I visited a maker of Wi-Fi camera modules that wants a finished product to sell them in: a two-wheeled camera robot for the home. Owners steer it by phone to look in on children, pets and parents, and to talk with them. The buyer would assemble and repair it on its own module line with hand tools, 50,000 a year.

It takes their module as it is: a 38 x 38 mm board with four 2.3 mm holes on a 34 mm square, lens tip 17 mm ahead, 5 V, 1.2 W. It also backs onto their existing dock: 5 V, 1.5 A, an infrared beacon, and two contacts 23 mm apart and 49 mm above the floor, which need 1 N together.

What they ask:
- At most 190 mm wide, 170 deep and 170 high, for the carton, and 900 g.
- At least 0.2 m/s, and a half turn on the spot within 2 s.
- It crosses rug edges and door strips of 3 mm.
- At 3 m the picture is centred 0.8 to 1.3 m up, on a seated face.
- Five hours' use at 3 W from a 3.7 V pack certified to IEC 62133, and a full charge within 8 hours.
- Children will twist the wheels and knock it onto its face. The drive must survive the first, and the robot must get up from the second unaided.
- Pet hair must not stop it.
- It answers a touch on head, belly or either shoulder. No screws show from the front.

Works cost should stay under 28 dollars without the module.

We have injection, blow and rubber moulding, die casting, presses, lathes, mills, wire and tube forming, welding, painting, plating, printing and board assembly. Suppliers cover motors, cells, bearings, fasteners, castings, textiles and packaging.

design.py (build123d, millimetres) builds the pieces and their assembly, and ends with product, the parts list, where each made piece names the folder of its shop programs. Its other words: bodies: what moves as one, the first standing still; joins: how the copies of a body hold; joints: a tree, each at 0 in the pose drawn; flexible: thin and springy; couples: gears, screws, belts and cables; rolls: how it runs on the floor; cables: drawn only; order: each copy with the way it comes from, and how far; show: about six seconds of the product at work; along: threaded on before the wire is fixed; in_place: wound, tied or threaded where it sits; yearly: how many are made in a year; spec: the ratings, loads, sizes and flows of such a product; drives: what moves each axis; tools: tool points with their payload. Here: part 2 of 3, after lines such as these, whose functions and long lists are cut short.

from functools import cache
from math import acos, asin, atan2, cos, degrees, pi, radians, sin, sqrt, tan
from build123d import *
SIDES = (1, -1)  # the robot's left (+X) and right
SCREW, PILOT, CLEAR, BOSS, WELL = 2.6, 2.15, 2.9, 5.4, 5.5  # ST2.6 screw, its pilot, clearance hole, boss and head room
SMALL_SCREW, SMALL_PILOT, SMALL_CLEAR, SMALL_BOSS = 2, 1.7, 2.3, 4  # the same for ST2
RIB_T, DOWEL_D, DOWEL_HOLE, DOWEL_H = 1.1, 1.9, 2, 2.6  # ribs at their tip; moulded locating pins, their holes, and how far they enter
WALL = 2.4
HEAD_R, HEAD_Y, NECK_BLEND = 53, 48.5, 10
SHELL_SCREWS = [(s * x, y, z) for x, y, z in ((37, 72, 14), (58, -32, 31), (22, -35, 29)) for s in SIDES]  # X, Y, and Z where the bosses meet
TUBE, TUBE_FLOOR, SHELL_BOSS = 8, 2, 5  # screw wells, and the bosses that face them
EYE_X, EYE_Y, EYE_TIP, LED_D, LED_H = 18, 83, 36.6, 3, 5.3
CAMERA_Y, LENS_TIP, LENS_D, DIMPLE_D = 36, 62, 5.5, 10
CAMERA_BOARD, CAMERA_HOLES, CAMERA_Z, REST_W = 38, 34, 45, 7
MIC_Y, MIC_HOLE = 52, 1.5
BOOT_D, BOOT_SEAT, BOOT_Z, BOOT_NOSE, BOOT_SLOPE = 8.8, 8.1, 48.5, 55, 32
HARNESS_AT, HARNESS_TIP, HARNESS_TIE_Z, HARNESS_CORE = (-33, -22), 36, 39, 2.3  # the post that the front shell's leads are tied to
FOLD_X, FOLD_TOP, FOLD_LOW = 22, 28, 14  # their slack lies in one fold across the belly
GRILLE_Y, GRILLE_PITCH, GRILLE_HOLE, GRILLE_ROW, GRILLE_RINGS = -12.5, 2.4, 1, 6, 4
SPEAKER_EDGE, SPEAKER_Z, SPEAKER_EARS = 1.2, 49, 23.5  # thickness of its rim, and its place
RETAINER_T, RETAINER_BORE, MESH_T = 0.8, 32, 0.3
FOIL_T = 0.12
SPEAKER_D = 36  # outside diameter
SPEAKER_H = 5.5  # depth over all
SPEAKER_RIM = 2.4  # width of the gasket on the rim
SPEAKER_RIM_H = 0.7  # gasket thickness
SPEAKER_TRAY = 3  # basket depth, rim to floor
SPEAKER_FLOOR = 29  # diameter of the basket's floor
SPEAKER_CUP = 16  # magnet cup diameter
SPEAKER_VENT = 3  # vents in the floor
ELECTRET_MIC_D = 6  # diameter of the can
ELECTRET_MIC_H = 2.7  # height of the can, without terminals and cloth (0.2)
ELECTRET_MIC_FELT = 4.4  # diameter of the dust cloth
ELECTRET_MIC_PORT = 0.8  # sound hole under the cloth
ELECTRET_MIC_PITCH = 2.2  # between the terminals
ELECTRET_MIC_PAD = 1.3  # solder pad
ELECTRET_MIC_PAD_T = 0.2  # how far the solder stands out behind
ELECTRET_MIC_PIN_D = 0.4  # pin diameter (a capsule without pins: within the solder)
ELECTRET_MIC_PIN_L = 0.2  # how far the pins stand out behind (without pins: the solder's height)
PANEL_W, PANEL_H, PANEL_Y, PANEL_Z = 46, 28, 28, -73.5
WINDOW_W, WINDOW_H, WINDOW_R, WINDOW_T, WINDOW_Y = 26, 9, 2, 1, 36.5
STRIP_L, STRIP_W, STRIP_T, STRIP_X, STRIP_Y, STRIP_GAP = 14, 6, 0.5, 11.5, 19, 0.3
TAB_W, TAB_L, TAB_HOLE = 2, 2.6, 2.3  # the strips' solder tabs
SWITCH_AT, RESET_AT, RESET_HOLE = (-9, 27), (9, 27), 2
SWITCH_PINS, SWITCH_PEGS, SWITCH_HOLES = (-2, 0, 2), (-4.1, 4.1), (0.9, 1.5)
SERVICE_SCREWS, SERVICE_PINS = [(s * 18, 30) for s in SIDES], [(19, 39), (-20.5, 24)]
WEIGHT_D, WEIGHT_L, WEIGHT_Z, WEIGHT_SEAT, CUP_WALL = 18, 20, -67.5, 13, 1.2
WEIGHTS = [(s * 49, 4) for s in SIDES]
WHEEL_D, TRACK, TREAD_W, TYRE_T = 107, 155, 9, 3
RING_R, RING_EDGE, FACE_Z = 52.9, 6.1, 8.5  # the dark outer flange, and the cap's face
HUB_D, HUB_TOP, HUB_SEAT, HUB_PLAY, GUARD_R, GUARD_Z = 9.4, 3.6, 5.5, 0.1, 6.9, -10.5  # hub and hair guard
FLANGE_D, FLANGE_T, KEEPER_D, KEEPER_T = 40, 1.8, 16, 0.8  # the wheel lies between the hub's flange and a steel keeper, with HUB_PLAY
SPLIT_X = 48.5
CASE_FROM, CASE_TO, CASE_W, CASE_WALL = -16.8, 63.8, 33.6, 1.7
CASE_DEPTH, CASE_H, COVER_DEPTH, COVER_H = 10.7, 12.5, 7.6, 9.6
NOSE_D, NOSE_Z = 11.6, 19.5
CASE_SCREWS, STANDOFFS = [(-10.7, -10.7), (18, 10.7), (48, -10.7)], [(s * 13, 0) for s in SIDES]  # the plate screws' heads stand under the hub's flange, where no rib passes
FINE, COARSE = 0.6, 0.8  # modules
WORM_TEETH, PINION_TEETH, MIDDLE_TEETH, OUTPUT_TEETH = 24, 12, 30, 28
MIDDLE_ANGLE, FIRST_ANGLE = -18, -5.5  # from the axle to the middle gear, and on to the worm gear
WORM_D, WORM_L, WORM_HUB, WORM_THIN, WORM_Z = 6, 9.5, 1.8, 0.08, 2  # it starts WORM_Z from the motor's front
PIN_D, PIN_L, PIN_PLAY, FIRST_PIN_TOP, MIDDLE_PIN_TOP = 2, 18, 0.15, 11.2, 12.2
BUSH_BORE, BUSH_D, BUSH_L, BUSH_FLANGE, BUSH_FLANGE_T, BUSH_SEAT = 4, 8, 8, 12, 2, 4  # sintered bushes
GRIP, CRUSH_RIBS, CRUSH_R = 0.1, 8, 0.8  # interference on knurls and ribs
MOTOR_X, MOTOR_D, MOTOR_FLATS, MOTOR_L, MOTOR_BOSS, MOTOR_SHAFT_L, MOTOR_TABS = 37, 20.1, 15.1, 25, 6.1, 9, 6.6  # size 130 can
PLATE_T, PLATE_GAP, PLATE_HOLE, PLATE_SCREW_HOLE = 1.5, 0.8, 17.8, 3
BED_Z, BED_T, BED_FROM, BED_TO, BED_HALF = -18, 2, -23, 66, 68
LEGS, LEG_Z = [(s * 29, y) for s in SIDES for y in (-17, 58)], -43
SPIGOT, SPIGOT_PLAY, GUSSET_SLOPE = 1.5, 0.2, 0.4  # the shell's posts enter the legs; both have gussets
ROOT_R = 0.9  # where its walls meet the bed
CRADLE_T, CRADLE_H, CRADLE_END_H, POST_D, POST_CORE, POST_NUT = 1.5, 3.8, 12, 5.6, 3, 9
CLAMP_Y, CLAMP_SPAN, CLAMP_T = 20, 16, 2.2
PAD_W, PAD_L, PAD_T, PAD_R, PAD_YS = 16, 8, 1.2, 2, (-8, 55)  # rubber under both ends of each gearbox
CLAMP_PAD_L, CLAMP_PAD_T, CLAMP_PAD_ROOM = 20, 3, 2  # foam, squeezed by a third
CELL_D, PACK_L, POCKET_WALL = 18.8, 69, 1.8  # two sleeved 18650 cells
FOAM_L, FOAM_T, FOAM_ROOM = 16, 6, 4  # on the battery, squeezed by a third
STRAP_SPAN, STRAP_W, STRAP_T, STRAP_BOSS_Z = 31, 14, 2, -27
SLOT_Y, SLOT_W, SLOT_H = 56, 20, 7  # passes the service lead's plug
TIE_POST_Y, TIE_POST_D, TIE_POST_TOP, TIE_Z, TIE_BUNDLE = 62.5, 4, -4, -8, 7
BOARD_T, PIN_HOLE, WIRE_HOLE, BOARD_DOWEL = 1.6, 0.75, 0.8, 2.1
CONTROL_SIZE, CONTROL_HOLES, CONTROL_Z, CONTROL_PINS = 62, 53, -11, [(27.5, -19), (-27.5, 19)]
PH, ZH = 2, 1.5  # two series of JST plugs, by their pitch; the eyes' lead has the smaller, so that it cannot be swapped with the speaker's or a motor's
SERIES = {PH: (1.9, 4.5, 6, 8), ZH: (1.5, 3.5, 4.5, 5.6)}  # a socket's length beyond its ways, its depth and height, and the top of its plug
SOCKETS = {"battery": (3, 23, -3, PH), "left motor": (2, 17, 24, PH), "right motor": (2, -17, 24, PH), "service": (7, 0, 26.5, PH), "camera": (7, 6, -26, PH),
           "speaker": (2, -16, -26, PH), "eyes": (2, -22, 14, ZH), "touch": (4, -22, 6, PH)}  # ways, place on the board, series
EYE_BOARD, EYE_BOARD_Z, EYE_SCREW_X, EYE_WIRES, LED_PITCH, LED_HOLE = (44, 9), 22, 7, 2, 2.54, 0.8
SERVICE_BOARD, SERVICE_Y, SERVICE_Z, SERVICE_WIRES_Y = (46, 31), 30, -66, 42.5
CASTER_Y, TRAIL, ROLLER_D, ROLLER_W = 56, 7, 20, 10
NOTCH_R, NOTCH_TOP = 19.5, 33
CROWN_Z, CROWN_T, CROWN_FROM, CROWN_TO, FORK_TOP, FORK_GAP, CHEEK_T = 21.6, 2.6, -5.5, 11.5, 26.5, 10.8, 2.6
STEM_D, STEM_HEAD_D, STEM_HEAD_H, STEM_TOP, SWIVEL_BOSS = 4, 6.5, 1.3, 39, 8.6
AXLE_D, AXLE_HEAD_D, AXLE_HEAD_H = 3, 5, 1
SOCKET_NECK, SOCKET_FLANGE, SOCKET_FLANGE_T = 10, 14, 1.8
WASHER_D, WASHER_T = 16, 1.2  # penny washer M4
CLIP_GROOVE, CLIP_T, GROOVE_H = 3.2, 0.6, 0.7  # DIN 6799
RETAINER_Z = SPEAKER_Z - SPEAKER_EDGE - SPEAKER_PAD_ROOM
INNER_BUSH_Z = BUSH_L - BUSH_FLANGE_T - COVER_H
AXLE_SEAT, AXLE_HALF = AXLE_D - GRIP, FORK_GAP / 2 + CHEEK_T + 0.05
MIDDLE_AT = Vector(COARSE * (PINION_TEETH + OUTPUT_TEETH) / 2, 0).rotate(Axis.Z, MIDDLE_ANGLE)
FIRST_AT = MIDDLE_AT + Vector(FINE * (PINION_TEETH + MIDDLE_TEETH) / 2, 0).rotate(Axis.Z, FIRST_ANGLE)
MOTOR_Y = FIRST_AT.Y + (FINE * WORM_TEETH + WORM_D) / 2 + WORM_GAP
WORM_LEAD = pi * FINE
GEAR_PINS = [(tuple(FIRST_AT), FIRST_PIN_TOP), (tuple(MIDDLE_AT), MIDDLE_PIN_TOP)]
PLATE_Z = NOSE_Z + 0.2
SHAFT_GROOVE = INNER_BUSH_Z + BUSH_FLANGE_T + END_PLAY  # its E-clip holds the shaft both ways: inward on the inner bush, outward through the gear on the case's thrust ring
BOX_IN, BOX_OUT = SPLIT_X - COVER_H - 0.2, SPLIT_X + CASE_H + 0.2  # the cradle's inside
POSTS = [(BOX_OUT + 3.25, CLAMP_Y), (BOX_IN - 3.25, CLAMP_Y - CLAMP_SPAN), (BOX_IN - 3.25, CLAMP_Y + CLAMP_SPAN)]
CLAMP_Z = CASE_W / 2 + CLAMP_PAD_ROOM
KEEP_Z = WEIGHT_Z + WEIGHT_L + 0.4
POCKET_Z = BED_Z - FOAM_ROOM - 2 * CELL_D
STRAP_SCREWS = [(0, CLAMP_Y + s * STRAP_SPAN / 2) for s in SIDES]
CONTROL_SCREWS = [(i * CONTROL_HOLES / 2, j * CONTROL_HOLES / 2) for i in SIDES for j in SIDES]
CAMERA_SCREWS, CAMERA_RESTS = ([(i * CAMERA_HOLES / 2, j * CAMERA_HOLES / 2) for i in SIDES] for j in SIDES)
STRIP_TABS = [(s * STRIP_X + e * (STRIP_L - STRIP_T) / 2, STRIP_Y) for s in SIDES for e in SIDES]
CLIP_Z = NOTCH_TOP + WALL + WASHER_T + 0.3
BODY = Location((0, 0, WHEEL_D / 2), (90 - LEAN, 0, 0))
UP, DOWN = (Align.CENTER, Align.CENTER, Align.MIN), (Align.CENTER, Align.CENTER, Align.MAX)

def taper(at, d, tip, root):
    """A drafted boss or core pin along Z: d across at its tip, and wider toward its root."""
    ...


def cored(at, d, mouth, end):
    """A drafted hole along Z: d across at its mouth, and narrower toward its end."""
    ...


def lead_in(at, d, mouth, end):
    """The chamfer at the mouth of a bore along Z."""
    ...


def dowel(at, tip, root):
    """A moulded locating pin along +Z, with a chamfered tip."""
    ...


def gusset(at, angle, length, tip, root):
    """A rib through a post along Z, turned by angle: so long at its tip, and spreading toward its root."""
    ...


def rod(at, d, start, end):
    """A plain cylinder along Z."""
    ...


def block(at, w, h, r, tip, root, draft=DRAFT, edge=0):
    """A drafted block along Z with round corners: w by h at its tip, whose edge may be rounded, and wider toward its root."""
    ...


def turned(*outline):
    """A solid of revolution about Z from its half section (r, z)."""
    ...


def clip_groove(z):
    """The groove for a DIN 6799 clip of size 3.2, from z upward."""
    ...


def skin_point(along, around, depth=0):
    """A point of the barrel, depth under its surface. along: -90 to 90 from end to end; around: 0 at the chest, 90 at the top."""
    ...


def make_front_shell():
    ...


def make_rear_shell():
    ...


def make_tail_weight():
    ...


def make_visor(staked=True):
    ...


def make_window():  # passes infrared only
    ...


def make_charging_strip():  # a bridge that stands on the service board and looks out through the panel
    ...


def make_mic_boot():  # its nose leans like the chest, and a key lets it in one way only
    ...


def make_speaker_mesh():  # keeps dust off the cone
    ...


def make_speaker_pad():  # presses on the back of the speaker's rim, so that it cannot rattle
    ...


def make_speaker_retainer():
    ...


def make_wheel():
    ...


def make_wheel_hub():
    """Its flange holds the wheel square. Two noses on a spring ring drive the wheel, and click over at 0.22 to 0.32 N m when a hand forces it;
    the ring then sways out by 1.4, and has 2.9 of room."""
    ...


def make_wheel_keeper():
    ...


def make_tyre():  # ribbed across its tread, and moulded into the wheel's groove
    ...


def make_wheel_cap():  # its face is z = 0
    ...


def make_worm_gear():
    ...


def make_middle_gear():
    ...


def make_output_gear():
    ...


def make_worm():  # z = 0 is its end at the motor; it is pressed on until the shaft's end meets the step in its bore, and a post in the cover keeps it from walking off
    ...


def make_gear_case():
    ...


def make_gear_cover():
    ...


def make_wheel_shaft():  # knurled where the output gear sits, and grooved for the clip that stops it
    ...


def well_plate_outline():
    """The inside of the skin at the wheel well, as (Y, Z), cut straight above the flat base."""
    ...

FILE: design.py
def make_well_plate():  # shuts the wheel well against hair and dust; the other side's is turned over
    with BuildPart() as plate:
        extrude(well_plate_outline(), PLATE_T, dir=(0, 0, 1))
        add([rod((0, 0), PLATE_HOLE, 0, PLATE_T)] + [rod(at, PLATE_SCREW_HOLE, 0, PLATE_T) for at in STANDOFFS], mode=Mode.SUBTRACT)
    return plate.part


# ---------------------------------------------------------------- chassis
def battery_pocket(more):
    """The pocket for two 18650 cells side by side, more larger all round."""
    return block((0, CLAMP_Y), PACK_L + 0.6 + 2 * more, CELL_D + 0.4 + 2 * more, 2 + more, POCKET_Z - more, BED_Z, edge=0.9 + more)


def make_chassis():
    under, posts = BED_Z - BED_T, [(s * x, y) for s in SIDES for x, y in POSTS]
    middle, length, foot = (CASE_FROM + CASE_TO) / 2, CASE_TO - CASE_FROM + 0.2, LEG_Z - SPIGOT
    board_screws = [(x, CLAMP_Y + y) for x, y in CONTROL_SCREWS]
    cradles, width, corner = [(s * (BOX_IN + BOX_OUT) / 2, middle) for s in SIDES], BOX_OUT - BOX_IN, ROOT_R + 0.3
    rim = CRADLE_T + corner
    with BuildPart() as chassis:
        with BuildSketch(Plane.XY.offset(under)):
            with Locations((0, (BED_FROM + BED_TO) / 2)):
                RectangleRounded(2 * BED_HALF, BED_TO - BED_FROM, 14)
            with Locations(*cradles):
                RectangleRounded(width + 2 * rim, length + 2 * rim, rim + corner)
        extrude(amount=BED_T)
        add([block(at, width + 2 * CRADLE_T, length + 2 * CRADLE_T, CRADLE_T + corner, BED_Z + CRADLE_END_H, BED_Z) for at in cradles])
        add(battery_pocket(POCKET_WALL))
        for x, y in LEGS:  # each leg has a gusset across, and a web to the battery's pocket
            add([taper((x, y), TUBE + 0.6, foot, under), gusset((x, y), 0, TUBE + 2, LEG_Z, under), block((x, (y + CLAMP_Y) / 2), RIB_T, abs(y - CLAMP_Y), 0, LEG_Z, under)])
        add([taper(at, TUBE, KEEP_Z, under) for at in WEIGHTS])  # keep the weights in their cups
        fillet([edge for face in chassis.faces().sort_by(SortBy.AREA)[-2:] for root in face.inner_wires() for edge in root.edges()], ROOT_R)
        add([block(at, width, length, corner, BED_Z, BED_Z + 20, edge=ROOT_R) for at in cradles], mode=Mode.SUBTRACT)
        for x, w in ((BOX_IN - 1, 4), (BOX_IN + 10, 8.5), (BOX_OUT + 1, 4)):  # the cradles are low along the gearbox, higher at its ends, with a gap for the motor's terminals
            add([block((s * x, middle), w, 2 * length, 0, BED_Z + CRADLE_H, BED_Z + 20) for s in SIDES], mode=Mode.SUBTRACT)
        add([dowel((x, CLAMP_Y + y), CONTROL_Z + DOWEL_H, BED_Z) for x, y in CONTROL_PINS])
        add([taper(at, POST_D, CLAMP_Z, BED_Z) for at in posts] + [taper((0, TIE_POST_Y), TIE_POST_D, TIE_POST_TOP, BED_Z)])
        add([taper(at, BOSS, CONTROL_Z, BED_Z) for at in board_screws])
        add([taper(at, BOSS, STRAP_BOSS_Z, under) for at in STRAP_SCREWS])
        add(battery_pocket(0), mode=Mode.SUBTRACT)
        add([taper(at, WELL, LEG_Z + TUBE_FLOOR, BED_Z) for at in LEGS] + [rod(at, CLEAR, LEG_Z, LEG_Z + TUBE_FLOOR) for at in LEGS], mode=Mode.SUBTRACT)
        add([cut for at in LEGS for cut in (taper(at, BOSS + SPIGOT_PLAY, LEG_Z, foot), lead_in(at, BOSS + 2 * SPIGOT_PLAY, foot, LEG_Z))], mode=Mode.SUBTRACT)
        add([taper(at, WELL - 0.5, KEEP_Z + TUBE_FLOOR, BED_Z) for at in WEIGHTS], mode=Mode.SUBTRACT)
        add([taper(at, POST_CORE, CLAMP_Z - POST_NUT, under) for at in posts] + [cored(at, PILOT, CLAMP_Z, 0) for at in posts], mode=Mode.SUBTRACT)
        add([cored(at, PILOT, CONTROL_Z, under) for at in board_screws] + [cored(at, PILOT, BED_Z, STRAP_BOSS_Z) for at in STRAP_SCREWS], mode=Mode.SUBTRACT)
        add(block((0, SLOT_Y), SLOT_W, SLOT_H, 2, under, BED_Z), mode=Mode.SUBTRACT)
    return chassis.part


def make_gearbox_clamp():
    spots = [(x - SPLIT_X, y - CLAMP_Y) for x, y in POSTS]
    with BuildPart() as clamp:
        with BuildSketch():
            Polygon(*spots, align=None)
            offset(amount=3.5)
            with Locations((-SPLIT_X, 0)):  # the battery lifts out past it
                RectangleRounded(PACK_L + 2, CELL_D + 2, 1.5, mode=Mode.SUBTRACT)
        extrude(amount=CLAMP_T)
        for end in spots[1:]:  # ribs from the outer screw to the inner ones
            way = Vector(end) - spots[0]
            add(Pos((Vector(end) + spots[0]) / 2) * Rot(0, 0, degrees(atan2(way.Y, way.X))) * block((0, 0), way.length - 12, 1.3, 0, CLAMP_T + 3, CLAMP_T))
        add([rod(at, CLEAR, 0, CLAMP_T) for at in spots], mode=Mode.SUBTRACT)
    return clamp.part


def cut_pad(w, length, thickness):
    with BuildPart() as pad:
        with BuildSketch():
            RectangleRounded(w, length, PAD_R)
        extrude(amount=thickness)
    return pad.part


def make_gearbox_pad():
    return cut_pad(PAD_W, PAD_L, PAD_T)


def make_clamp_pad():
    return cut_pad(PAD_W, CLAMP_PAD_L, CLAMP_PAD_T)


def make_battery_strap():
    with BuildPart() as strap:
        with BuildSketch():
            RectangleRounded(STRAP_W, STRAP_SPAN + 8, 4)
        extrude(amount=STRAP_T)
        add([block((s * (STRAP_W / 2 - 1.5), 0), 1.2, STRAP_SPAN - 2, 0, STRAP_T + 2, STRAP_T) for s in SIDES])
        with GridLocations(0, STRAP_SPAN, 1, 2):
            Hole(CLEAR / 2)
    return strap.part


def make_battery_pad():
    return cut_pad(STRAP_W, FOAM_L, FOAM_T)


# ---------------------------------------------------------------- caster
def make_caster_fork():  # origin on the floor under the stem; the roller trails toward +y
    axle, half = ROLLER_D / 2, FORK_GAP / 2
    with BuildPart() as fork:
        with BuildSketch(Plane.YZ):
            Polygon((CROWN_FROM, CROWN_Z + CROWN_T), (CROWN_FROM, CROWN_Z - 1), (TRAIL - 3, axle - 4), (TRAIL + 4, axle - 4), (CROWN_TO, CROWN_Z + CROWN_T), align=None)
        extrude(amount=half + CHEEK_T + 1, both=True)
        add(block((0, 0), 2 * (half + CHEEK_T) - 0.2, 40, 0, 0, FORK_TOP), mode=Mode.INTERSECT)
        add(block((0, 0), FORK_GAP, 40, 0, CROWN_Z, 0), mode=Mode.SUBTRACT)
        add(taper((0, 0), SWIVEL_BOSS, FORK_TOP, CROWN_Z + 1))
        add([rod((0, 0), STEM_D - GRIP, CROWN_Z, FORK_TOP), lead_in((0, 0), STEM_D - GRIP, CROWN_Z, FORK_TOP)], mode=Mode.SUBTRACT)
        with Locations((0, TRAIL, axle)):
            Cylinder(AXLE_SEAT / 2, 30, rotation=(0, 90, 0), mode=Mode.SUBTRACT)
    return fork.part


def make_caster_socket():  # the swivel's bearing; its square neck sits in the roof of the notch, which lies between its flange and the stem's washer
    top, waist = NOTCH_TOP + WALL, NOTCH_TOP
    with BuildPart() as socket:
        with Locations((0, 0, NOTCH_TOP)):
            Box(SOCKET_NECK - 0.2, SOCKET_NECK - 0.2, WALL, align=UP)
        chamfer(socket.edges().group_by(Axis.Z)[-1], 0.4)
        add(block((0, 0), SOCKET_FLANGE, SOCKET_FLANGE, 2, NOTCH_TOP, NOTCH_TOP - SOCKET_FLANGE_T))
        add(taper((0, 0), SWIVEL_BOSS, FORK_TOP, NOTCH_TOP))
        add([taper((0, 0), STEM_D + 0.2, waist, end) for end in (FORK_TOP, top)] + [lead_in((0, 0), STEM_D + 0.3, FORK_TOP, top)], mode=Mode.SUBTRACT)
    return socket.part


def make_caster_roller():
    r, side, bore = ROLLER_D / 2, ROLLER_W / 2, AXLE_D / 2 + 0.1
    with BuildPart() as roller:
        with BuildSketch(Plane.XZ):
            with BuildLine():
                ThreePointArc((r - 1.2, -side + 0.5), (r, 0), (r - 1.2, side - 0.5))
                for s in SIDES:
                    Polyline((r - 1.2, s * (side - 0.5)), (r - 2.5, s * (side - 0.5)), (r - 2.7, s), (bore + 1.8, s), (bore + 1.6, s * side), (bore + 0.05, s * side), (bore, 0))
            make_face()
        revolve(axis=Axis.Z)
    return roller.part


def stem_section():
    """The stem's half section before its groove is rolled; z = 0 is the floor."""
    r, head, under = STEM_D / 2, STEM_HEAD_D / 2, CROWN_Z - STEM_HEAD_H
    return [(0, under), (head - 0.3, under), (head, under + 0.3), (head, CROWN_Z), (r, CROWN_Z), (r, STEM_TOP - 0.4), (r - 0.4, STEM_TOP), (0, STEM_TOP)]


def make_caster_stem():  # knurled where the fork sits
    with BuildPart() as stem:
        add(turned(*stem_section()))
        add(clip_groove(CLIP_Z), mode=Mode.SUBTRACT)
    return stem.part


def axle_section():
    """The axle's half section; z = 0 is the middle of the roller."""
    r, head, top = AXLE_D / 2, AXLE_HEAD_D / 2, AXLE_HALF + AXLE_HEAD_H
    return [(0, -AXLE_HALF), (r - 0.3, -AXLE_HALF), (r, 0.3 - AXLE_HALF), (r, AXLE_HALF), (head, AXLE_HALF), (head, top - 0.3), (head - 0.3, top), (0, top)]


def make_caster_axle():  # knurled under its head
    with BuildPart() as axle:
        add(turned(*axle_section()))
    return axle.part


# ---------------------------------------------------------------- boards
def row(ways, x, y, pitch=PH):
    """Pins in a line along x."""
    return [(x + (k - (ways - 1) / 2) * pitch, y) for k in range(ways)]


def on_service_board(x, y):
    """The service board faces backward."""
    return -x, y - SERVICE_Y


def bare_board(size, radius, holes):
    with BuildPart() as board:
        with BuildSketch():
            RectangleRounded(*size, radius)
            for d, spots in holes:
                with Locations(*spots):
                    Circle(d / 2, mode=Mode.SUBTRACT)
        extrude(amount=BOARD_T)
    return board.part


def make_control_board():
    return bare_board((CONTROL_SIZE, CONTROL_SIZE), 2, [(CLEAR, CONTROL_SCREWS), (BOARD_DOWEL, CONTROL_PINS), (PIN_HOLE, [at for socket in SOCKETS.values() for at in row(*socket)])])


def make_eye_board():
    return bare_board(EYE_BOARD, 1.5, [(SMALL_CLEAR, row(2, 0, 0, 2 * EYE_SCREW_X)), (LED_HOLE, [at for s in SIDES for at in row(2, s * EYE_X, 0, LED_PITCH)]), (WIRE_HOLE, row(EYE_WIRES, 0, 0))])


def make_service_board():
    x, y = on_service_board(*SWITCH_AT)
    return bare_board(SERVICE_BOARD, 2, [(SMALL_CLEAR, [on_service_board(*at) for at in SERVICE_SCREWS]), (TAB_HOLE, [on_service_board(*at) for at in STRIP_TABS]),
                                         (SWITCH_HOLES[0], [(x + pin, y) for pin in SWITCH_PINS]), (SWITCH_HOLES[1], [(x + peg, y) for peg in SWITCH_PEGS]),
                                         (WIRE_HOLE, row(SOCKETS["service"][0], *on_service_board(0, SERVICE_WIRES_Y))), (BOARD_DOWEL, [on_service_board(*at) for at in SERVICE_PINS])])


# ---------------------------------------------------------------- bought parts
def make_screw(d, length, head_d, head_h, pointed=True):
    with BuildPart() as screw:
        tip = 0.8 * d if pointed else 0.12 * d
        add(turned((0, -length), (0.1 * d if pointed else 0.38 * d, -length), (d / 2, tip - length), (d / 2, 0), (head_d / 2, 0), (head_d / 2, 0.5 * head_h), (0.32 * head_d, head_h), (0, head_h)))
        for angle in (0, 90):  # cross recess
            with Locations(Location((0, 0, head_h), (0, 0, angle))):
                Box(0.55 * head_d, 0.12 * head_d, head_h, mode=Mode.SUBTRACT)
    return screw.part


def make_washer(bore, d, thickness):
    with BuildPart() as washer:
        Cylinder(d / 2, thickness, align=UP)
        Hole(bore / 2)
    return washer.part


def make_cable_tie():  # drawn shut about y
    r, t, w = TIE_BUNDLE / 2, 1, 2.5
    with BuildPart() as tie:
        with BuildSketch(Plane.XZ):
            for radius, mode in ((r + t, Mode.ADD), (r, Mode.SUBTRACT)):
                Circle(radius, mode=mode)
                Rectangle(radius, radius, align=Align.MAX, mode=mode)
        extrude(amount=w / 2, both=True)
        with Locations((-r - t / 2, 0, -r)):
            Box(5, 4.7, 3.6, align=DOWN)  # head
    return tie.part


def make_pin(d, length):
    with BuildPart() as pin:
        Cylinder(d / 2, length, align=UP)
        chamfer(pin.edges().filter_by(GeomType.CIRCLE), d / 10)
    return pin.part


def make_clip():
    with BuildPart() as clip:
        with BuildSketch():
            Circle(3.5)
            Circle(CLIP_GROOVE / 2, mode=Mode.SUBTRACT)
            Rectangle(4, 0.85 * CLIP_GROOVE, align=(Align.MIN, Align.CENTER), mode=Mode.SUBTRACT)
        extrude(amount=CLIP_T)
    return clip.part


def make_bush():  # the flange seats on z = 0
    with BuildPart() as bush:
        add([rod((0, 0), BUSH_D, BUSH_FLANGE_T - BUSH_L, 0), rod((0, 0), BUSH_FLANGE, 0, BUSH_FLANGE_T)])
        Hole(BUSH_BORE / 2)
        rims = bush.edges().filter_by(GeomType.CIRCLE).group_by(Axis.Z)
        chamfer(rims[0] + rims[-1], 0.2)
    return bush.part


def make_motor():  # the can's front is z = 0
    with BuildPart() as motor:
        for z, less, length in ((0, 0, MOTOR_L - 5), (5 - MOTOR_L, 1, 5)):  # can and end cap
            with BuildSketch(Plane.XY.offset(z)):
                Circle((MOTOR_D - less) / 2)
                Rectangle(MOTOR_D + 1, MOTOR_FLATS - less, mode=Mode.INTERSECT)
            extrude(amount=-length)
        fillet(motor.faces().sort_by(Axis.Z)[-1].edges(), 0.9)
        add(rod((0, 0), MOTOR_BOSS, -MOTOR_L - 1.5, 1.6))
        add(rod((0, 0), PIN_D + 0.04, -2.6, 1.6), mode=Mode.SUBTRACT)
        with Locations(*[(s * MOTOR_TABS, 0, -MOTOR_L) for s in SIDES]):
            Box(0.4, 2, 3, align=DOWN)
    return motor.part


def make_motor_shaft():
    with BuildPart() as shaft:
        add(rod((0, 0), PIN_D, -2.5, MOTOR_SHAFT_L))
        chamfer(shaft.edges().group_by(Axis.Z)[-1], 0.2)
    return shaft.part


def make_motor_capacitor():  # its leads lie across the motor's terminals
    with BuildPart() as capacitor:
        Cylinder(1.25, 3.8, rotation=(0, 90, 0))
        fillet(capacitor.edges().filter_by(GeomType.CIRCLE), 0.6)
        Cylinder(0.25, 2 * MOTOR_TABS + 1, rotation=(0, 90, 0))
    return capacitor.part


def make_battery():
    with BuildPart() as pack:
        with BuildSketch(Plane.YZ):
            SlotOverall(2 * CELL_D, CELL_D, rotation=90)
        extrude(amount=PACK_L / 2, both=True)
        fillet(pack.faces().filter_by(Axis.X).edges(), 1)
    return pack.part


def make_camera_board():  # its front is z = 0
    with BuildPart() as board:
        add(Pos(0, 0, -BOARD_T) * bare_board((CAMERA_BOARD, CAMERA_BOARD), 2, [(SMALL_CLEAR, CAMERA_SCREWS + CAMERA_RESTS)]))
        for x, y, w, h, t in ((-4, 0, 12, 12, 1.4), (10, 2, 12, 13, 2.2), (-5, 12, 14, 10, 1.8), (0, -15, 16, 4.5, 5), (9, 14, 5, 3.2, 4)):  # processor, radio, memory card, sockets
            with Locations((x, y, -BOARD_T)):
                Box(w, h, t, align=DOWN)
    return board.part


def make_camera_lens():  # M12 holder and lens with a slim nose
    tip = LENS_TIP - CAMERA_Z
    with BuildPart() as lens:
        Box(15, 15, 4, align=UP)
        add(turned((0, 0), (7, 0), (7, 8), (6, 8), (6, tip - 5.5), (LENS_D / 2, tip - 2), (LENS_D / 2, tip), (1.5, tip), (1, tip - 0.6), (0, tip - 0.4)))
    return lens.part


def make_speaker_basket():
    a, b, g = SPEAKER_D / 2 - SPEAKER_RIM - 0.8, SPEAKER_FLOOR / 2, -SPEAKER_RIM_H
    with BuildPart() as basket:
        with BuildSketch(Plane.XZ):  # 0.5 mm sheet, pressed to a tray with a flat rim
            with BuildLine():
                Polyline((0, -SPEAKER_TRAY), (b, -SPEAKER_TRAY), (a, g), (SPEAKER_D / 2, g), (SPEAKER_D / 2, g - 0.5), (a + 0.5, g - 0.5), (b + 0.4, -SPEAKER_TRAY - 0.5), (0, -SPEAKER_TRAY - 0.5), close=True)
            make_face()
        revolve(axis=Axis.Z)
        with PolarLocations((SPEAKER_CUP + SPEAKER_FLOOR) / 4, 6):
            Cylinder(SPEAKER_VENT / 2, 100, mode=Mode.SUBTRACT)
        with Locations((0, 0, -SPEAKER_H)):
            Cylinder(SPEAKER_CUP / 2, SPEAKER_H - SPEAKER_TRAY, align=(Align.CENTER, Align.CENTER, Align.MIN))  # the magnet in its cup
        fillet(basket.edges().group_by(Axis.Z)[0], 0.5)
    return basket.part


def make_speaker_cone():
    a, g, c = SPEAKER_D / 2 - SPEAKER_RIM, -SPEAKER_RIM_H, SPEAKER_CUP * 0.36
    roll, low = 0.07 * SPEAKER_D, -SPEAKER_TRAY + 0.6
    with BuildPart() as cone:
        with BuildSketch(Plane.XZ):  # rim, roll, cone and dome: one curve drawn twice, 0.25 mm apart
            with BuildLine():
                for up in (0, 0.25):
                    Line((a - 0.02, g + up), (a - 0.8, g + up))
                    ThreePointArc((a - 0.8, g + up), (a - 0.8 - roll / 2, g + up + 0.1 * roll), (a - 0.8 - roll, g + up))
                    Line((a - 0.8 - roll, g + up), (c, low + up))
                    ThreePointArc((c, low + up), (c / 2, low + up + 0.19 * c), (0, low + up + 0.25 * c))
                Line((a - 0.02, g), (a - 0.02, g + 0.25))
                Line((0, low + 0.25 * c), (0, low + 0.25 * c + 0.25))
            make_face()
        revolve(axis=Axis.Z)
    return cone.part


def make_speaker_gasket():
    with BuildPart() as gasket:
        Cylinder(SPEAKER_D / 2, SPEAKER_RIM_H, align=(Align.CENTER, Align.CENTER, Align.MAX))
        Cylinder(SPEAKER_D / 2 - SPEAKER_RIM, SPEAKER_RIM_H, align=(Align.CENTER, Align.CENTER, Align.MAX), mode=Mode.SUBTRACT)
    return gasket.part


def make_speaker_terminals():
    wide = (SPEAKER_FLOOR - SPEAKER_CUP) / 2 - 0.6
    with BuildPart() as terminals:
        with Locations((0, -(SPEAKER_FLOOR + SPEAKER_CUP) / 4, -SPEAKER_TRAY - 0.5)):
            Box(SPEAKER_CUP * 0.38, wide, 0.6, align=(Align.CENTER, Align.CENTER, Align.MAX))
        with Locations((-SPEAKER_CUP * 0.1, -(SPEAKER_FLOOR + SPEAKER_CUP) / 4, -SPEAKER_TRAY - 1.1), (SPEAKER_CUP * 0.1, -(SPEAKER_FLOOR + SPEAKER_CUP) / 4, -SPEAKER_TRAY - 1.1)):
            Cylinder(min(wide, SPEAKER_CUP * 0.2) * 0.4, 0.2, align=(Align.CENTER, Align.CENTER, Align.MAX))  # solder
    return terminals.part


def make_electret_mic_can():
    with BuildPart() as can:
        Cylinder(ELECTRET_MIC_D / 2, ELECTRET_MIC_H, align=(Align.CENTER, Align.CENTER, Align.MIN))
        fillet(can.edges().group_by(Axis.Z)[-1], 0.25)
        fillet(can.edges().group_by(Axis.Z)[0], 0.15)  # the edge is rolled over the board
        Cylinder(ELECTRET_MIC_D / 2 - 0.6, 0.2, align=(Align.CENTER, Align.CENTER, Align.MIN), mode=Mode.SUBTRACT)
        with Locations((0, 0, 0.2)):
            Cylinder(ELECTRET_MIC_D / 2 - 0.2, ELECTRET_MIC_H - 0.4, align=(Align.CENTER, Align.CENTER, Align.MIN), mode=Mode.SUBTRACT)
        with Locations((0, 0, ELECTRET_MIC_H)):
            Cylinder(ELECTRET_MIC_PORT / 2, 1, mode=Mode.SUBTRACT)
    return can.part


def make_electret_mic_cloth():
    with BuildPart() as cloth:
        with Locations((0, 0, ELECTRET_MIC_H)):
            Cylinder(ELECTRET_MIC_FELT / 2, 0.2, align=(Align.CENTER, Align.CENTER, Align.MIN))
    return cloth.part


def make_electret_mic_board():
    with BuildPart() as board:
        with Locations((0, 0, 0.2)):
            Cylinder(ELECTRET_MIC_D / 2 - 0.2, 0.4, align=(Align.CENTER, Align.CENTER, Align.MIN))
    return board.part


def make_electret_mic_terminals():
    with BuildPart() as terminals:
        with Locations((-ELECTRET_MIC_PITCH / 2, 0, 0.2), (ELECTRET_MIC_PITCH / 2, 0, 0.2)):
            Cylinder(ELECTRET_MIC_PAD / 2, ELECTRET_MIC_PAD_T + 0.2, align=(Align.CENTER, Align.CENTER, Align.MAX))
            Cylinder(ELECTRET_MIC_PIN_D / 2, ELECTRET_MIC_PIN_L + 0.2, align=(Align.CENTER, Align.CENTER, Align.MAX))
        with Locations((ELECTRET_MIC_PITCH / 2, 0, 0.2)):  # the track that joins ground to the can
            Box(ELECTRET_MIC_D / 2 - 0.6 - ELECTRET_MIC_PITCH / 2, ELECTRET_MIC_PAD / 2, 0.05, align=(Align.MIN, Align.CENTER, Align.MAX))
    return terminals.part


def make_led():  # its leads end 1 behind the board, whose front is z = 0
    tip = EYE_TIP - EYE_BOARD_Z
    with BuildPart() as led:
        add(rod((0, 0), LED_D, tip - LED_H, tip))
        fillet(led.edges().group_by(Axis.Z)[-1], LED_D / 2 - 0.05)
        with Locations(*[(x, y, tip - LED_H) for x, y in row(2, 0, 0, LED_PITCH)]):
            Box(0.5, 0.5, tip - LED_H + BOARD_T + 1, align=DOWN)
    return led.part


def make_body_foil(along, around):
    """A touch electrode or aerial stuck inside the barrel, between two angles along it and two round it."""
    sections = []
    for a in (along[0] + k * (along[1] - along[0]) / 3 for k in range(4)):
        outer, inner = ([Vector(skin_point(a, 0, WALL).X, *tuple(skin_point(a, around[0] + k * (around[1] - around[0]) / 4, WALL + t))[1:]) for k in range(5)] for t in (0.02, 0.02 + FOIL_T))
        sections.append(Wire([Edge.make_spline(outer), Edge.make_line(outer[-1], inner[-1]), Edge.make_spline(inner[::-1]), Edge.make_line(inner[0], outer[0])]))
    with BuildPart() as foil:
        add(Solid.make_loft(sections))
    return foil.part


def make_head_foil(width, angle):
    """A strip stuck inside the head, whose centre is its origin."""
    with BuildPart() as foil:
        with BuildSketch():
            Circle(HEAD_R - WALL - 0.02)
            Circle(HEAD_R - WALL - 0.02 - FOIL_T, mode=Mode.SUBTRACT)
            Rectangle(width, HEAD_R, align=(Align.CENTER, Align.MIN), mode=Mode.INTERSECT)
        revolve(axis=Axis.X, revolution_arc=angle)
    return foil.part

def make_socket(ways, pitch=PH):  # JST, upright; z = 0 is the board
    ends, depth, height, _ = SERIES[pitch]
    with BuildPart() as socket:
        Box(pitch * ways + ends, depth, height, align=UP)
        with Locations((0, 0, 1.5)):
            Box(pitch * ways + ends - 1.1, depth - 1.1, height, align=UP, mode=Mode.SUBTRACT)
            Box(pitch * (ways - 1.2), 3, height, align=(Align.CENTER, Align.MIN, Align.MIN), mode=Mode.SUBTRACT)  # key slot
        with Locations(*row(ways, 0, 0, pitch)):
            Box(0.5, 0.5, 3.4, align=DOWN)
    return socket.part


def make_plug(ways, pitch=PH):
    ends, depth, height, top = SERIES[pitch]
    with BuildPart() as plug:
        with Locations((0, 0, 1.5)):
            Box(pitch * ways + ends - 1.08, depth - 1.08, height - 1.5, align=UP)
            Box(pitch * (ways - 1.2) - 0.2, depth / 2, height - 1.5, align=(Align.CENTER, Align.MIN, Align.MIN))  # key
        with Locations((0, 0, height)):
            Box(pitch * ways + ends - 0.1, depth, top - height, align=UP)
    return plug.part


def make_switch():  # z = 0 is the board
    with BuildPart() as switch:
        Box(8.6, 4.4, 4.5, align=UP)
        with Locations((0, 0, 4.5)):
            Box(4.2, 1.7, 2, mode=Mode.SUBTRACT)
        with Locations(*[(x, 0, 0) for x in SWITCH_PINS]):
            Box(0.6, 0.4, 3.2, align=DOWN)
        with Locations(*[(x, 0, 0) for x in SWITCH_PEGS]):
            Box(0.3, 1.1, 3, align=DOWN)
    return switch.part


def make_switch_lever():
    with BuildPart() as lever:
        with Locations((-1, 0, 3.55)):
            Box(2, 1.5, 4.95, align=UP)
    return lever.part


# ---------------------------------------------------------------- places
def inside(x, y, z, turn=(0, 0, 0)):
    """A place in the shells' frame."""
    return BODY * Location((x, y, z), turn)


def meshed(turn, teeth, toward, other_teeth):
    """How far a gear is turned that meshes, in the direction toward, with one that is turned by turn."""
    return toward + 180 + (180 - (turn - toward) * teeth) / other_teeth


BACKWARD = (0, 180, 0)
GEARBOXES = [BODY * Plane((s * SPLIT_X, 0, 0), x_dir=(0, 1, 0), z_dir=(s, 0, 0)).location for s in SIDES]
WHEELS = [box * Pos(0, 0, TRACK / 2 - SPLIT_X) for box in GEARBOXES]
MOTORS = [box * Plane((MOTOR_X, MOTOR_Y, 0), x_dir=(0, 1, 0), z_dir=(-1, 0, 0)).location for box in GEARBOXES]
MIDDLE_TURN = meshed(0, OUTPUT_TEETH, MIDDLE_ANGLE, PINION_TEETH)
FIRST_TURN = meshed(MIDDLE_TURN, MIDDLE_TEETH, FIRST_ANGLE, PINION_TEETH)
WORM_TURN = 180 - 360 * (MOTOR_X - WORM_Z - FIRST_AT.X + radians(FIRST_TURN - 90) * FINE * WORM_TEETH / 2) / WORM_LEAD
CASTER = Pos(0, CASTER_Y, 0)
ROLLER = CASTER * Location((0, TRAIL, ROLLER_D / 2), (0, 90, 0))
CONTROL = inside(0, CLAMP_Y, CONTROL_Z)
SWITCH = inside(*SWITCH_AT, SERVICE_Z, BACKWARD)
SPEAKER, MICROPHONE = inside(0, GRILLE_Y, SPEAKER_Z), inside(0, MIC_Y, BOOT_Z)
BELLY_FOIL, SHOULDER_FOIL, AERIAL = ((-8, 8), (-3, 9)), ((36, 54), (42, 64)), ((21, 42), (12, 17))
HEAD_FOIL_AT = 4  # degrees from the crown
TIE_OFFSET = (TIE_BUNDLE - TIE_POST_D) / 2


def sockets(ways, pitch=PH):
    return [CONTROL * Pos(x, y, BOARD_T) for n, x, y, series in SOCKETS.values() if (n, series) == (ways, pitch)]


if __name__ == "__main__":
    short_screw, screw, long_screw = (make_screw(SCREW, length, 4.9, 2.16) for length in (8, 10, 16))
    small_screw, hub = make_screw(SMALL_SCREW, 7, 3.8, 1.66), make_wheel_hub()
    wheel, tyre, cap, shaft, plate = make_wheel(), make_tyre(), make_wheel_cap(), make_wheel_shaft(), make_well_plate()
    case, cover, worm, worm_gear, middle_gear, output_gear = make_gear_case(), make_gear_cover(), make_worm(), make_worm_gear(), make_middle_gear(), make_output_gear()
    motor, motor_shaft, gear_pin, clamp, pad = make_motor(), make_motor_shaft(), make_pin(PIN_D, PIN_L), make_gearbox_clamp(), make_gearbox_pad()
    strip, led, bush, tie = make_charging_strip(), make_led(), make_bush(), make_cable_tie()
    assembly = Compound(children=[
        BODY * make_rear_shell(),  # Rear shell-1
        BODY * make_front_shell(),  # Front shell-1
        BODY * make_visor(),  # Visor-1
        BODY * make_chassis(),  # Chassis-1
        *[inside(*at, WEIGHT_Z) * make_tail_weight() for at in WEIGHTS],  # Tail weight
        *[inside(x, y, z - TUBE_FLOOR, BACKWARD) * screw for x, y, z in SHELL_SCREWS],  # Shell screw
        *[inside(*at, LEG_Z + TUBE_FLOOR) * screw for at in LEGS],  # Chassis screw
        *[place * wheel for place in WHEELS],  # Wheel
        *[place * hub for place in WHEELS],  # Wheel hub
        *[place * tyre for place in WHEELS],  # Tyre
        *[place * Pos(0, 0, FACE_Z) * cap for place in WHEELS],  # Wheel cap
        *[place * Pos(0, 0, HUB_TOP) * make_wheel_keeper() for place in WHEELS],  # Wheel keeper
        *[place * Pos(0, 0, HUB_TOP + KEEPER_T) * make_washer(2.2, 5, 0.5) for place in WHEELS],  # Wheel washer
        *[place * Pos(0, 0, HUB_TOP + KEEPER_T + 0.5) * make_screw(2, 6, 4, 1.6, pointed=False) for place in WHEELS],  # Wheel screw
        *[box * case for box in GEARBOXES],  # Gear case
        *[box * cover for box in GEARBOXES],  # Gear cover
        *[box * shaft for box in GEARBOXES],  # Wheel shaft
        *[box * Pos(0, 0, SHAFT_GROOVE) * make_clip() for box in GEARBOXES],  # Shaft clip
        *[box * output_gear for box in GEARBOXES],  # Output gear
        *[box * Location(MIDDLE_AT, MIDDLE_TURN) * middle_gear for box in GEARBOXES],  # Middle gear
        *[box * Location(FIRST_AT, FIRST_TURN) * worm_gear for box in GEARBOXES],  # Worm gear
        *[place * Location((0, 0, WORM_Z), WORM_TURN) * worm for place in MOTORS],  # Worm
        *[place * motor for place in MOTORS],  # Motor
        *[place * motor_shaft for place in MOTORS],  # Motor shaft
        *[place * Pos(0, 0, -MOTOR_L - 3.25) * make_motor_capacitor() for place in MOTORS],  # Motor capacitor
        *[box * Pos(at[0], at[1], top - PIN_L) * gear_pin for box in GEARBOXES for at, top in GEAR_PINS],  # Gear pin
        *[box * Pos(0, 0, z) * bush for z in (NOSE_Z, INNER_BUSH_Z) for box in GEARBOXES],  # Bush
        *[box * Location((*at, -COVER_H), BACKWARD) * long_screw for box in GEARBOXES for at in CASE_SCREWS],  # Case screw
        *[GEARBOXES[0] * Pos(0, 0, z) * plate for z in (PLATE_Z, -2 * SPLIT_X - PLATE_Z - PLATE_T)],  # Well plate
        *[box * Pos(*at, PLATE_Z + PLATE_T) * short_screw for box in GEARBOXES for at in STANDOFFS],  # Plate screw
        *[inside(s * SPLIT_X, y, BED_Z) * pad for s in SIDES for y in PAD_YS],  # Gearbox pad
        *[inside(s * SPLIT_X, CLAMP_Y, CLAMP_Z - CLAMP_PAD_T) * make_clamp_pad() for s in SIDES],  # Clamp pad
        *[inside(s * SPLIT_X, CLAMP_Y, CLAMP_Z, (0, 0, 90 - s * 90)) * clamp for s in SIDES],  # Gearbox clamp
        *[inside(s * x, y, CLAMP_Z + CLAMP_T) * screw for s in SIDES for x, y in POSTS],  # Clamp screw
        inside(0, CLAMP_Y, POCKET_Z + CELL_D) * make_battery(),  # Battery-1
        inside(0, CLAMP_Y, BED_Z - FOAM_T) * make_battery_pad(),  # Battery pad-1
        inside(0, CLAMP_Y, BED_Z) * make_battery_strap(),  # Battery strap-1
        *[inside(*at, BED_Z + STRAP_T) * screw for at in STRAP_SCREWS],  # Strap screw
        CONTROL * make_control_board(),  # Control board-1
        *[CONTROL * Pos(*at, BOARD_T) * short_screw for at in CONTROL_SCREWS],  # Control board screw
        inside(0, TIE_POST_Y - TIE_OFFSET, TIE_Z, (90, 0, 0)) * tie,  # Cable tie-1
        inside(HARNESS_AT[0] + TIE_OFFSET, HARNESS_AT[1], HARNESS_TIE_Z, (90, 180, 0)) * tie,  # Cable tie-2
        *[place * make_socket(2) for place in sockets(2)],  # Socket 2 way
        *[place * make_socket(3) for place in sockets(3)],  # Socket 3 way
        *[place * make_socket(4) for place in sockets(4)],  # Socket 4 way
        *[place * make_socket(7) for place in sockets(7)],  # Socket 7 way
        *[place * make_socket(2, ZH) for place in sockets(2, ZH)],  # Eye socket
        *[place * make_plug(2) for place in sockets(2)],  # Plug 2 way
        *[place * make_plug(3) for place in sockets(3)],  # Plug 3 way
        *[place * make_plug(4) for place in sockets(4)],  # Plug 4 way
        *[place * make_plug(7) for place in sockets(7)],  # Plug 7 way
        *[place * make_plug(2, ZH) for place in sockets(2, ZH)],  # Eye plug
        inside(0, SERVICE_Y, SERVICE_Z + BOARD_T, BACKWARD) * make_service_board(),  # Service board-1
        *[inside(*at, SERVICE_Z + BOARD_T) * small_screw for at in SERVICE_SCREWS],  # Service board screw
        SWITCH * make_switch(),  # Power switch-1
        SWITCH * make_switch_lever(),  # Power switch lever-1
        *[inside(s * STRIP_X, STRIP_Y, PANEL_Z) * strip for s in SIDES],  # Charging strip
        inside(0, WINDOW_Y, PANEL_Z) * make_window(),  # Infrared window-1
        inside(0, HEAD_Y, 0, (HEAD_FOIL_AT, 0, 0)) * make_head_foil(28, 14),  # Head electrode-1
        BODY * make_body_foil(*AERIAL),  # Aerial-1
        BODY * make_body_foil(*BELLY_FOIL),  # Belly electrode-1
        BODY * make_body_foil(*SHOULDER_FOIL),  # Left shoulder electrode-1
        BODY * make_body_foil([-a for a in SHOULDER_FOIL[0]], SHOULDER_FOIL[1]),  # Right shoulder electrode-1
        inside(0, EYE_Y, EYE_BOARD_Z - BOARD_T) * make_eye_board(),  # Eye board-1
        *[inside(s * EYE_X, EYE_Y, EYE_BOARD_Z) * led for s in SIDES],  # Eye LED
        *[inside(s * EYE_SCREW_X, EYE_Y, EYE_BOARD_Z - BOARD_T, BACKWARD) * small_screw for s in SIDES],  # Eye board screw
        inside(0, CAMERA_Y, CAMERA_Z) * make_camera_board(),  # Camera board-1
        inside(0, CAMERA_Y, CAMERA_Z) * make_camera_lens(),  # Camera lens-1
        *[inside(x, CAMERA_Y + y, CAMERA_Z - BOARD_T, BACKWARD) * small_screw for x, y in CAMERA_SCREWS],  # Camera screw
        MICROPHONE * make_mic_boot(),  # Microphone boot-1
        MICROPHONE * make_electret_mic_can(),  # Microphone can-1
        MICROPHONE * make_electret_mic_cloth(),  # Microphone cloth-1
        MICROPHONE * make_electret_mic_board(),  # Microphone board-1
        MICROPHONE * make_electret_mic_terminals(),  # Microphone terminals-1
        SPEAKER * make_speaker_mesh(),  # Speaker mesh-1
        SPEAKER * make_speaker_basket(),  # Speaker basket-1
        SPEAKER * make_speaker_cone(),  # Speaker cone-1
        SPEAKER * make_speaker_gasket(),  # Speaker gasket-1
        SPEAKER * make_speaker_terminals(),  # Speaker terminals-1
        inside(0, GRILLE_Y, RETAINER_Z) * make_speaker_pad(),  # Speaker pad-1
        inside(0, GRILLE_Y, RETAINER_Z - RETAINER_T) * make_speaker_retainer(),  # Speaker retainer-1
        *[inside(s * SPEAKER_EARS, GRILLE_Y, RETAINER_Z - RETAINER_T, BACKWARD) * small_screw for s in SIDES],  # Speaker screw
        CASTER * make_caster_socket(),  # Caster socket-1
        CASTER * make_caster_fork(),  # Caster fork-1
        CASTER * make_caster_stem(),  # Caster stem-1
        CASTER * Pos(0, 0, NOTCH_TOP + WALL) * make_washer(4.3, WASHER_D, WASHER_T),  # Caster washer-1
        CASTER * Pos(0, 0, CLIP_Z) * make_clip(),  # Caster clip-1
        ROLLER * make_caster_roller(),  # Caster roller-1
        ROLLER * make_caster_axle(),  # Caster axle-1
    ])


# ---------------------------------------------------------------- product
def spot(place, x=0, y=0, z=0):
    return [round(v, 3) for v in (place * Pos(x, y, z)).position]


def way(place, x=0, y=0, z=1):
    return [round(v, 5) for v in ((place * Pos(x, y, z)).position - place.position).normalized()]


def copies(name, count, first=1):
    return [f"{name}-{k}" for k in range(first, first + count)]


def made(folder, material, finish, **more):
    return {"folder": folder, "material": material, "finish": finish, **more}


def bought(name, material, finish, grams):
    return {"bought": name, "material": material, "finish": finish, "grams": grams}


def put(names, direction, travel=30):
    return {"put": [names] if isinstance(names, str) else names, "from": direction, "travel": travel}


def lead(d, colour, *points):
    """A wire through points (place, direction) of the shells' frame."""
    return {"d": d, "finish": colour + " plastic", "through": [["body", spot(BODY, *at), way(BODY, *heading)] for at, heading in points]}


def plug_end(name, pin):
    """Where a lead enters its plug on the control board."""
    (x, y), top = row(*SOCKETS[name])[pin], SERIES[SOCKETS[name][-1]][-1]
    return (x, CLAMP_Y + y, CONTROL_Z + BOARD_T + top), (0, 0, -1)


def in_tie(radius, angle, z):
    """A wire's place beside the tie's post: so far from its middle, and so many degrees round from the side that faces the slot."""
    return (radius * sin(radians(angle)), TIE_POST_Y - radius * cos(radians(angle)), z), (0, 0, 1)


def u_turn(start, end, heading):
    """Three points of a half circle from start to end, entered along heading."""
    start, end, heading = Vector(start), Vector(end), Vector(heading)
    apex = (start + end) / 2 + heading * (end - start).length / 2
    return (tuple(start), tuple(heading)), (tuple(apex), tuple(end - start)), (tuple(end), tuple(-heading))


def front_lead(k, colour, start, way_in, socket, pin):
    """Wire k of the 15 in the front shell's harness: from its start to the tie, through the fold, and to its pin of a plug."""
    across, layer = 0.5 * (k - 7), 0.9 * (k % 2)
    (x, y), (radius, angle) = HARNESS_AT, (OUTER_ROW, 8 * (k - 7)) if k % 2 else (INNER_ROW, 11 * (k - 7))
    tied = [((x + radius * cos(radians(angle)), y + radius * sin(radians(angle)), HARNESS_TIE_Z + z), (0, 0, -1)) for z in (3, -2)]
    gathered = [((x + OUTER_ROW + layer, y + ahead, HARNESS_TIE_Z + 11 - across), (0, -1, 0)) for ahead in (19, 11)]
    if angle < 0:  # round the post, to its far side
        gathered.append(((x + OUTER_ROW + layer, y + 2 + across, HARNESS_TIE_Z + 8.5 - across / 2), (0, -1, -1)))
    end = plug_end(socket, pin)
    (end_x, end_y, _), low = end[0], FOLD_LOW - layer
    fold = [((x + 12, y + across, FOLD_TOP + layer), (1, 0, 0)), *u_turn((FOLD_X, y + across, FOLD_TOP + layer), (FOLD_X, y + across, low), (1, 0, 0)),
            ((end_x + 7, y + across, low), (-1, 0, 0)), ((end_x, end_y - 7, low - 4), (0, 1, -0.5))]
    return lead(0.9, colour, start, *way_in, *gathered, *tied, *fold, end)


def gearbox_steps(n):
    box = GEARBOXES[n - 1]
    outward, inward = way(box), way(box, z=-1)
    return [{"group": f"output {n}", "steps": [{"put": [f"Wheel shaft-{n}"]}, put(f"Shaft clip-{n}", way(box, -1, 0, 0), 10), put(f"Output gear-{n}", outward, 35)]},
            {"group": f"motor {n}", "steps": [{"put": [f"Motor-{n}", f"Motor shaft-{n}"]}, put(f"Worm-{n}", way(MOTORS[n - 1]), 12),
                                              put(f"Motor capacitor-{n}", way(MOTORS[n - 1], z=-1), 10)]},
            {"group": f"cover {n}", "steps": [{"put": [f"Gear cover-{n}"]}, put(f"Bush-{n + 2}", outward), put(copies("Gear pin", 2, 2 * n - 1), outward),
                                              put(f"Worm gear-{n}", outward), put(f"Middle gear-{n}", outward)]},
            {"group": f"case {n}", "steps": [{"put": [f"Gear case-{n}"]}, put(f"Bush-{n}", outward)]},
            {"group": f"gearbox {n}", "steps": [{"put": [f"@cover {n}"]}, put(f"@motor {n}", outward), put(f"@output {n}", outward), put(f"@case {n}", outward, 45),
                                                put(copies("Case screw", 3, 3 * n - 2), inward), put(f"Well plate-{n}", outward), put(copies("Plate screw", 2, 2 * n - 1), outward)]}]


FORWARD, REARWARD, ABOVE, BELOW = way(BODY), way(BODY, z=-1), [0, 0, 1], [0, 0, -1]
HANDS = (("left", 1, 1), ("right", 2, -1))
SOCKET_COUNTS = {ways: len(sockets(ways)) for ways in (2, 3, 4, 7)}
SOCKET_COPIES = [copy for ways, count in SOCKET_COUNTS.items() for copy in copies(f"Socket {ways} way", count)] + ["Eye socket-1"]
PLUG_COPIES = [copy.replace("Socket", "Plug").replace("socket", "plug") for copy in SOCKET_COPIES]
MOTOR_NAME = "small brushed DC motor 130, 6 V, 12500 rpm"  # run on 3.7 V: 7400 rpm idle, 0.6 A at stall
CAMERA_NAME = "Wi-Fi camera module 38 x 38, 720p, 3.3 mm M12 lens, 32 GB, 5 V 1.2 W"
SPEAKER_NAME = "small loudspeaker 36 x 5.5, 8 ohm, 0.5 W"
MIC_NAME = "electret microphone capsule 6 x 2.7, solder pads, -42 dB"
SWITCH_NAME = "slide switch SPDT, 8.6 x 4.4, 2 mm travel, lever 4"
ELECTRODES = [f"{zone} electrode-1" for zone in ("Head", "Belly", "Left shoulder", "Right shoulder")]
WHITE, BLACK = "#f4f4f4 plastic", "black plastic"
RIBBON = ("red", "black", "orange", "yellow", "green", "blue", "white")
TERMINAL_Y = MOTOR_X + MOTOR_L + 3
INNER_ROW, OUTER_ROW = TIE_POST_D / 2 + 0.5, TIE_POST_D / 2 + 1.4  # of wires in the tie


def foil_tag(along, around, depth=WALL + FOIL_T + 0.4):
    return tuple(skin_point(along, around, depth))


def head_tag(angle, depth=WALL + FOIL_T + 0.4):
    return 0, HEAD_Y + (HEAD_R - depth) * cos(radians(angle)), (HEAD_R - depth) * sin(radians(angle))


product = {
    "name": "Two-wheeled home camera robot",
    "yearly": 50000,
    "pieces": {
        "Front shell": made("front_shell", "ABS", WHITE),
        "Rear shell": made("rear_shell", "ABS", WHITE),
        "Visor": made("visor", "PC", "#08080a plastic", set=True),
        "Infrared window": made("infrared_window", "PC", "#140a0c plastic"),
        "Chassis": made("chassis", "ABS", BLACK),
        "Tail weight": made("tail_weight", "mild steel S235", "zinc steel"),
        "Wheel": made("wheel", "ABS", "#3c3c3e plastic"),
        "Wheel hub": made("wheel_hub", "acetal (POM)", "#eeeae0 plastic"),
        "Wheel keeper": made("wheel_keeper", "galvanised steel DX51D", "zinc steel"),
        "Tyre": made("tyre", "TPE", "#222222 rubber"),
        "Wheel cap": made("wheel_cap", "ABS", WHITE),
        "Gear case": made("gear_case", "ABS", "#e8b416 plastic"),
        "Gear cover": made("gear_cover", "ABS", "#e8b416 plastic"),
        "Wheel shaft": made("wheel_shaft", "free-cutting steel 11SMnPb30", "steel"),
        "Output gear": made("output_gear", "PA6", "#2848a0 plastic"),
        "Middle gear": made("middle_gear", "acetal (POM)", "#eeeae0 plastic"),
        "Worm gear": made("worm_gear", "PA6", "#d86a30 plastic"),
        "Worm": made("worm", "acetal (POM)", "#eeeae0 plastic"),
        "Well plate": made("well_plate", "ABS", BLACK),
        "Gearbox pad": made("gearbox_pad", "rubber EPDM", "black rubber"),
        "Gearbox clamp": made("gearbox_clamp", "ABS", BLACK),
        "Clamp pad": made("clamp_pad", "foam", "dark grey foam"),
        "Battery pad": made("battery_pad", "foam", "dark grey foam"),
        "Battery strap": made("battery_strap", "ABS", BLACK),
        "Control board": made("control_board", "FR4", "green"),
        "Service board": made("service_board", "FR4", "green"),
        "Eye board": made("eye_board", "FR4", "green"),
        "Charging strip": made("charging_strip", "brass C260", "nickel"),
        "Microphone boot": made("microphone_boot", "silicone", "black rubber"),
        "Speaker mesh": made("speaker_mesh", "fabric", "black fabric"),
        "Speaker pad": made("speaker_pad", "foam", "dark grey foam"),
        "Speaker retainer": made("speaker_retainer", "galvanised steel DX51D", "zinc steel"),
        "Caster socket": made("caster_socket", "acetal (POM)", "#eeeae0 plastic"),
        "Caster fork": made("caster_fork", "PA6", BLACK),
        "Caster roller": made("caster_roller", "acetal (POM)", "#3c3c3e plastic"),
        "Caster stem": made("caster_stem", "cold-heading steel C10C", "zinc steel"),
        "Caster axle": made("caster_axle", "cold-heading steel C10C", "zinc steel"),
        **{name: {"bought": "TAPPING 2.6x10"} for name in ("Shell screw", "Chassis screw", "Clamp screw", "Strap screw")},
        **{name: {"bought": "TAPPING 2.6x8"} for name in ("Plate screw", "Control board screw")},
        **{name: {"bought": "TAPPING 2x7"} for name in ("Service board screw", "Eye board screw", "Camera screw", "Speaker screw")},
        "Case screw": {"bought": "TAPPING 2.6x16"},
        "Wheel screw": {"bought": "ISO7045 M2x6"},
        "Wheel washer": {"bought": "DIN137 M2"},
        "Gear pin": {"bought": "ISO2338 2x18"},
        **{name: {"bought": "DIN6799 3.2"} for name in ("Caster clip", "Shaft clip")},
        "Caster washer": bought("large or penny washer M4, 16 x 1.2, zinc steel", "mild steel", "zinc steel", 1.76),
        "Cable tie": {**bought("cable tie 2.5 x 100, nylon, 80 N", "pa66", "natural white nylon", 0.3), "flexible": True},
        "Bush": bought("flanged sintered bush 4 x 8 x 8, flange 12 x 2", "sintered bronze SINT-A50, oil-soaked", "bronze, brass-coloured", 2.8),
        "Motor": bought(MOTOR_NAME, "steel", "zinc steel", 16.6),
        "Motor shaft": bought(MOTOR_NAME, "steel", "steel", 0.3),
        "Motor capacitor": bought("ceramic capacitor 100 nF 50 V, axial", "ceramic and epoxy", "#d8a838 plastic", 0.1),
        "Battery": bought("lithium-ion pack 3.7 V 4400 mAh, two 18650 cells in parallel, with protection circuit and thermistor", "sleeved cells", "#2a62c0 plastic", 95),
        "Camera board": bought(CAMERA_NAME, "glass epoxy board", "green", 12),
        "Camera lens": bought(CAMERA_NAME, "plastic and glass", BLACK, 5),
        "Speaker basket": bought(SPEAKER_NAME, "zinc steel", "zinc steel", 8.5),
        "Speaker cone": {**bought(SPEAKER_NAME, "paper or polyester film", "black", 0.26), "flexible": True},
        "Speaker gasket": bought(SPEAKER_NAME, "grey board", "grey", 0.15),
        "Speaker terminals": bought(SPEAKER_NAME, "epoxy board with solder pads", "green", 0.057),
        "Microphone can": bought(MIC_NAME, "aluminium", "aluminium", 0.16),
        "Microphone cloth": bought(MIC_NAME, "polyester cloth", "black", 0.001),
        "Microphone board": bought(MIC_NAME, "glass epoxy board", "green", 0.084),
        "Microphone terminals": bought(MIC_NAME, "tinned copper", "tin", 0.004),
        "Eye LED": bought("LED 3 mm blue, rimless, 3 V 20 mA", "epoxy", "#3050ff plastic", 0.15),
        "Power switch": bought(SWITCH_NAME, "zinc steel", "zinc steel", 0.37),
        "Power switch lever": bought(SWITCH_NAME, "pom", BLACK, 0.04),
        "Aerial": {**bought("self-adhesive flexible aerial 2.4 GHz, 26 x 6, with coaxial lead", "polyimide and copper", BLACK, 0.08), "flexible": True},  # grams without the lead
        **{f"{zone} electrode": {**bought(f"self-adhesive copper foil pad with lead, {size}", "copper", "copper", 0.4), "flexible": True}
           for zone, size in (("Head", "28 x 12"), ("Belly", "22 x 14"), ("Left shoulder", "18 x 24, left"), ("Right shoulder", "18 x 24, right"))},
        **{f"Socket {ways} way": bought(f"JST PH board socket, {ways} way, upright, 2 A", "PA66 and tinned brass", "#f0ead8 plastic", 0.08 * ways) for ways in SOCKET_COUNTS},
        **{f"Plug {ways} way": bought(f"JST PH plug, {ways} way, with crimped contacts, 2 A", "PA66 and tinned bronze", "#fafafa plastic", 0.06 * ways) for ways in SOCKET_COUNTS},
        "Eye socket": bought("JST ZH board socket, 2 way, upright, 1 A", "PA66 and tinned brass", "#f0ead8 plastic", 0.08),
        "Eye plug": bought("JST ZH plug, 2 way, with crimped contacts, 1 A", "PA66 and tinned bronze", "#fafafa plastic", 0.06),
    },
    "bodies": {
        "body": ["Rear shell-1"],
        **{f"{hand} wheel": [f"{name}-{n}" for name in ("Wheel", "Wheel hub", "Tyre", "Wheel cap", "Wheel keeper", "Wheel washer", "Wheel screw",
                                                        "Wheel shaft", "Shaft clip", "Output gear")]
           for hand, n, _ in HANDS},
        **{f"{hand} middle gear": [f"Middle gear-{n}"] for hand, n, _ in HANDS},
        **{f"{hand} worm gear": [f"Worm gear-{n}"] for hand, n, _ in HANDS},
        **{f"{hand} rotor": [f"Motor shaft-{n}", f"Worm-{n}"] for hand, n, _ in HANDS},
        "caster": ["Caster fork-1", "Caster stem-1", "Caster clip-1", "Caster axle-1"],
        "roller": ["Caster roller-1"],
        "switch lever": ["Power switch lever-1"],
    },
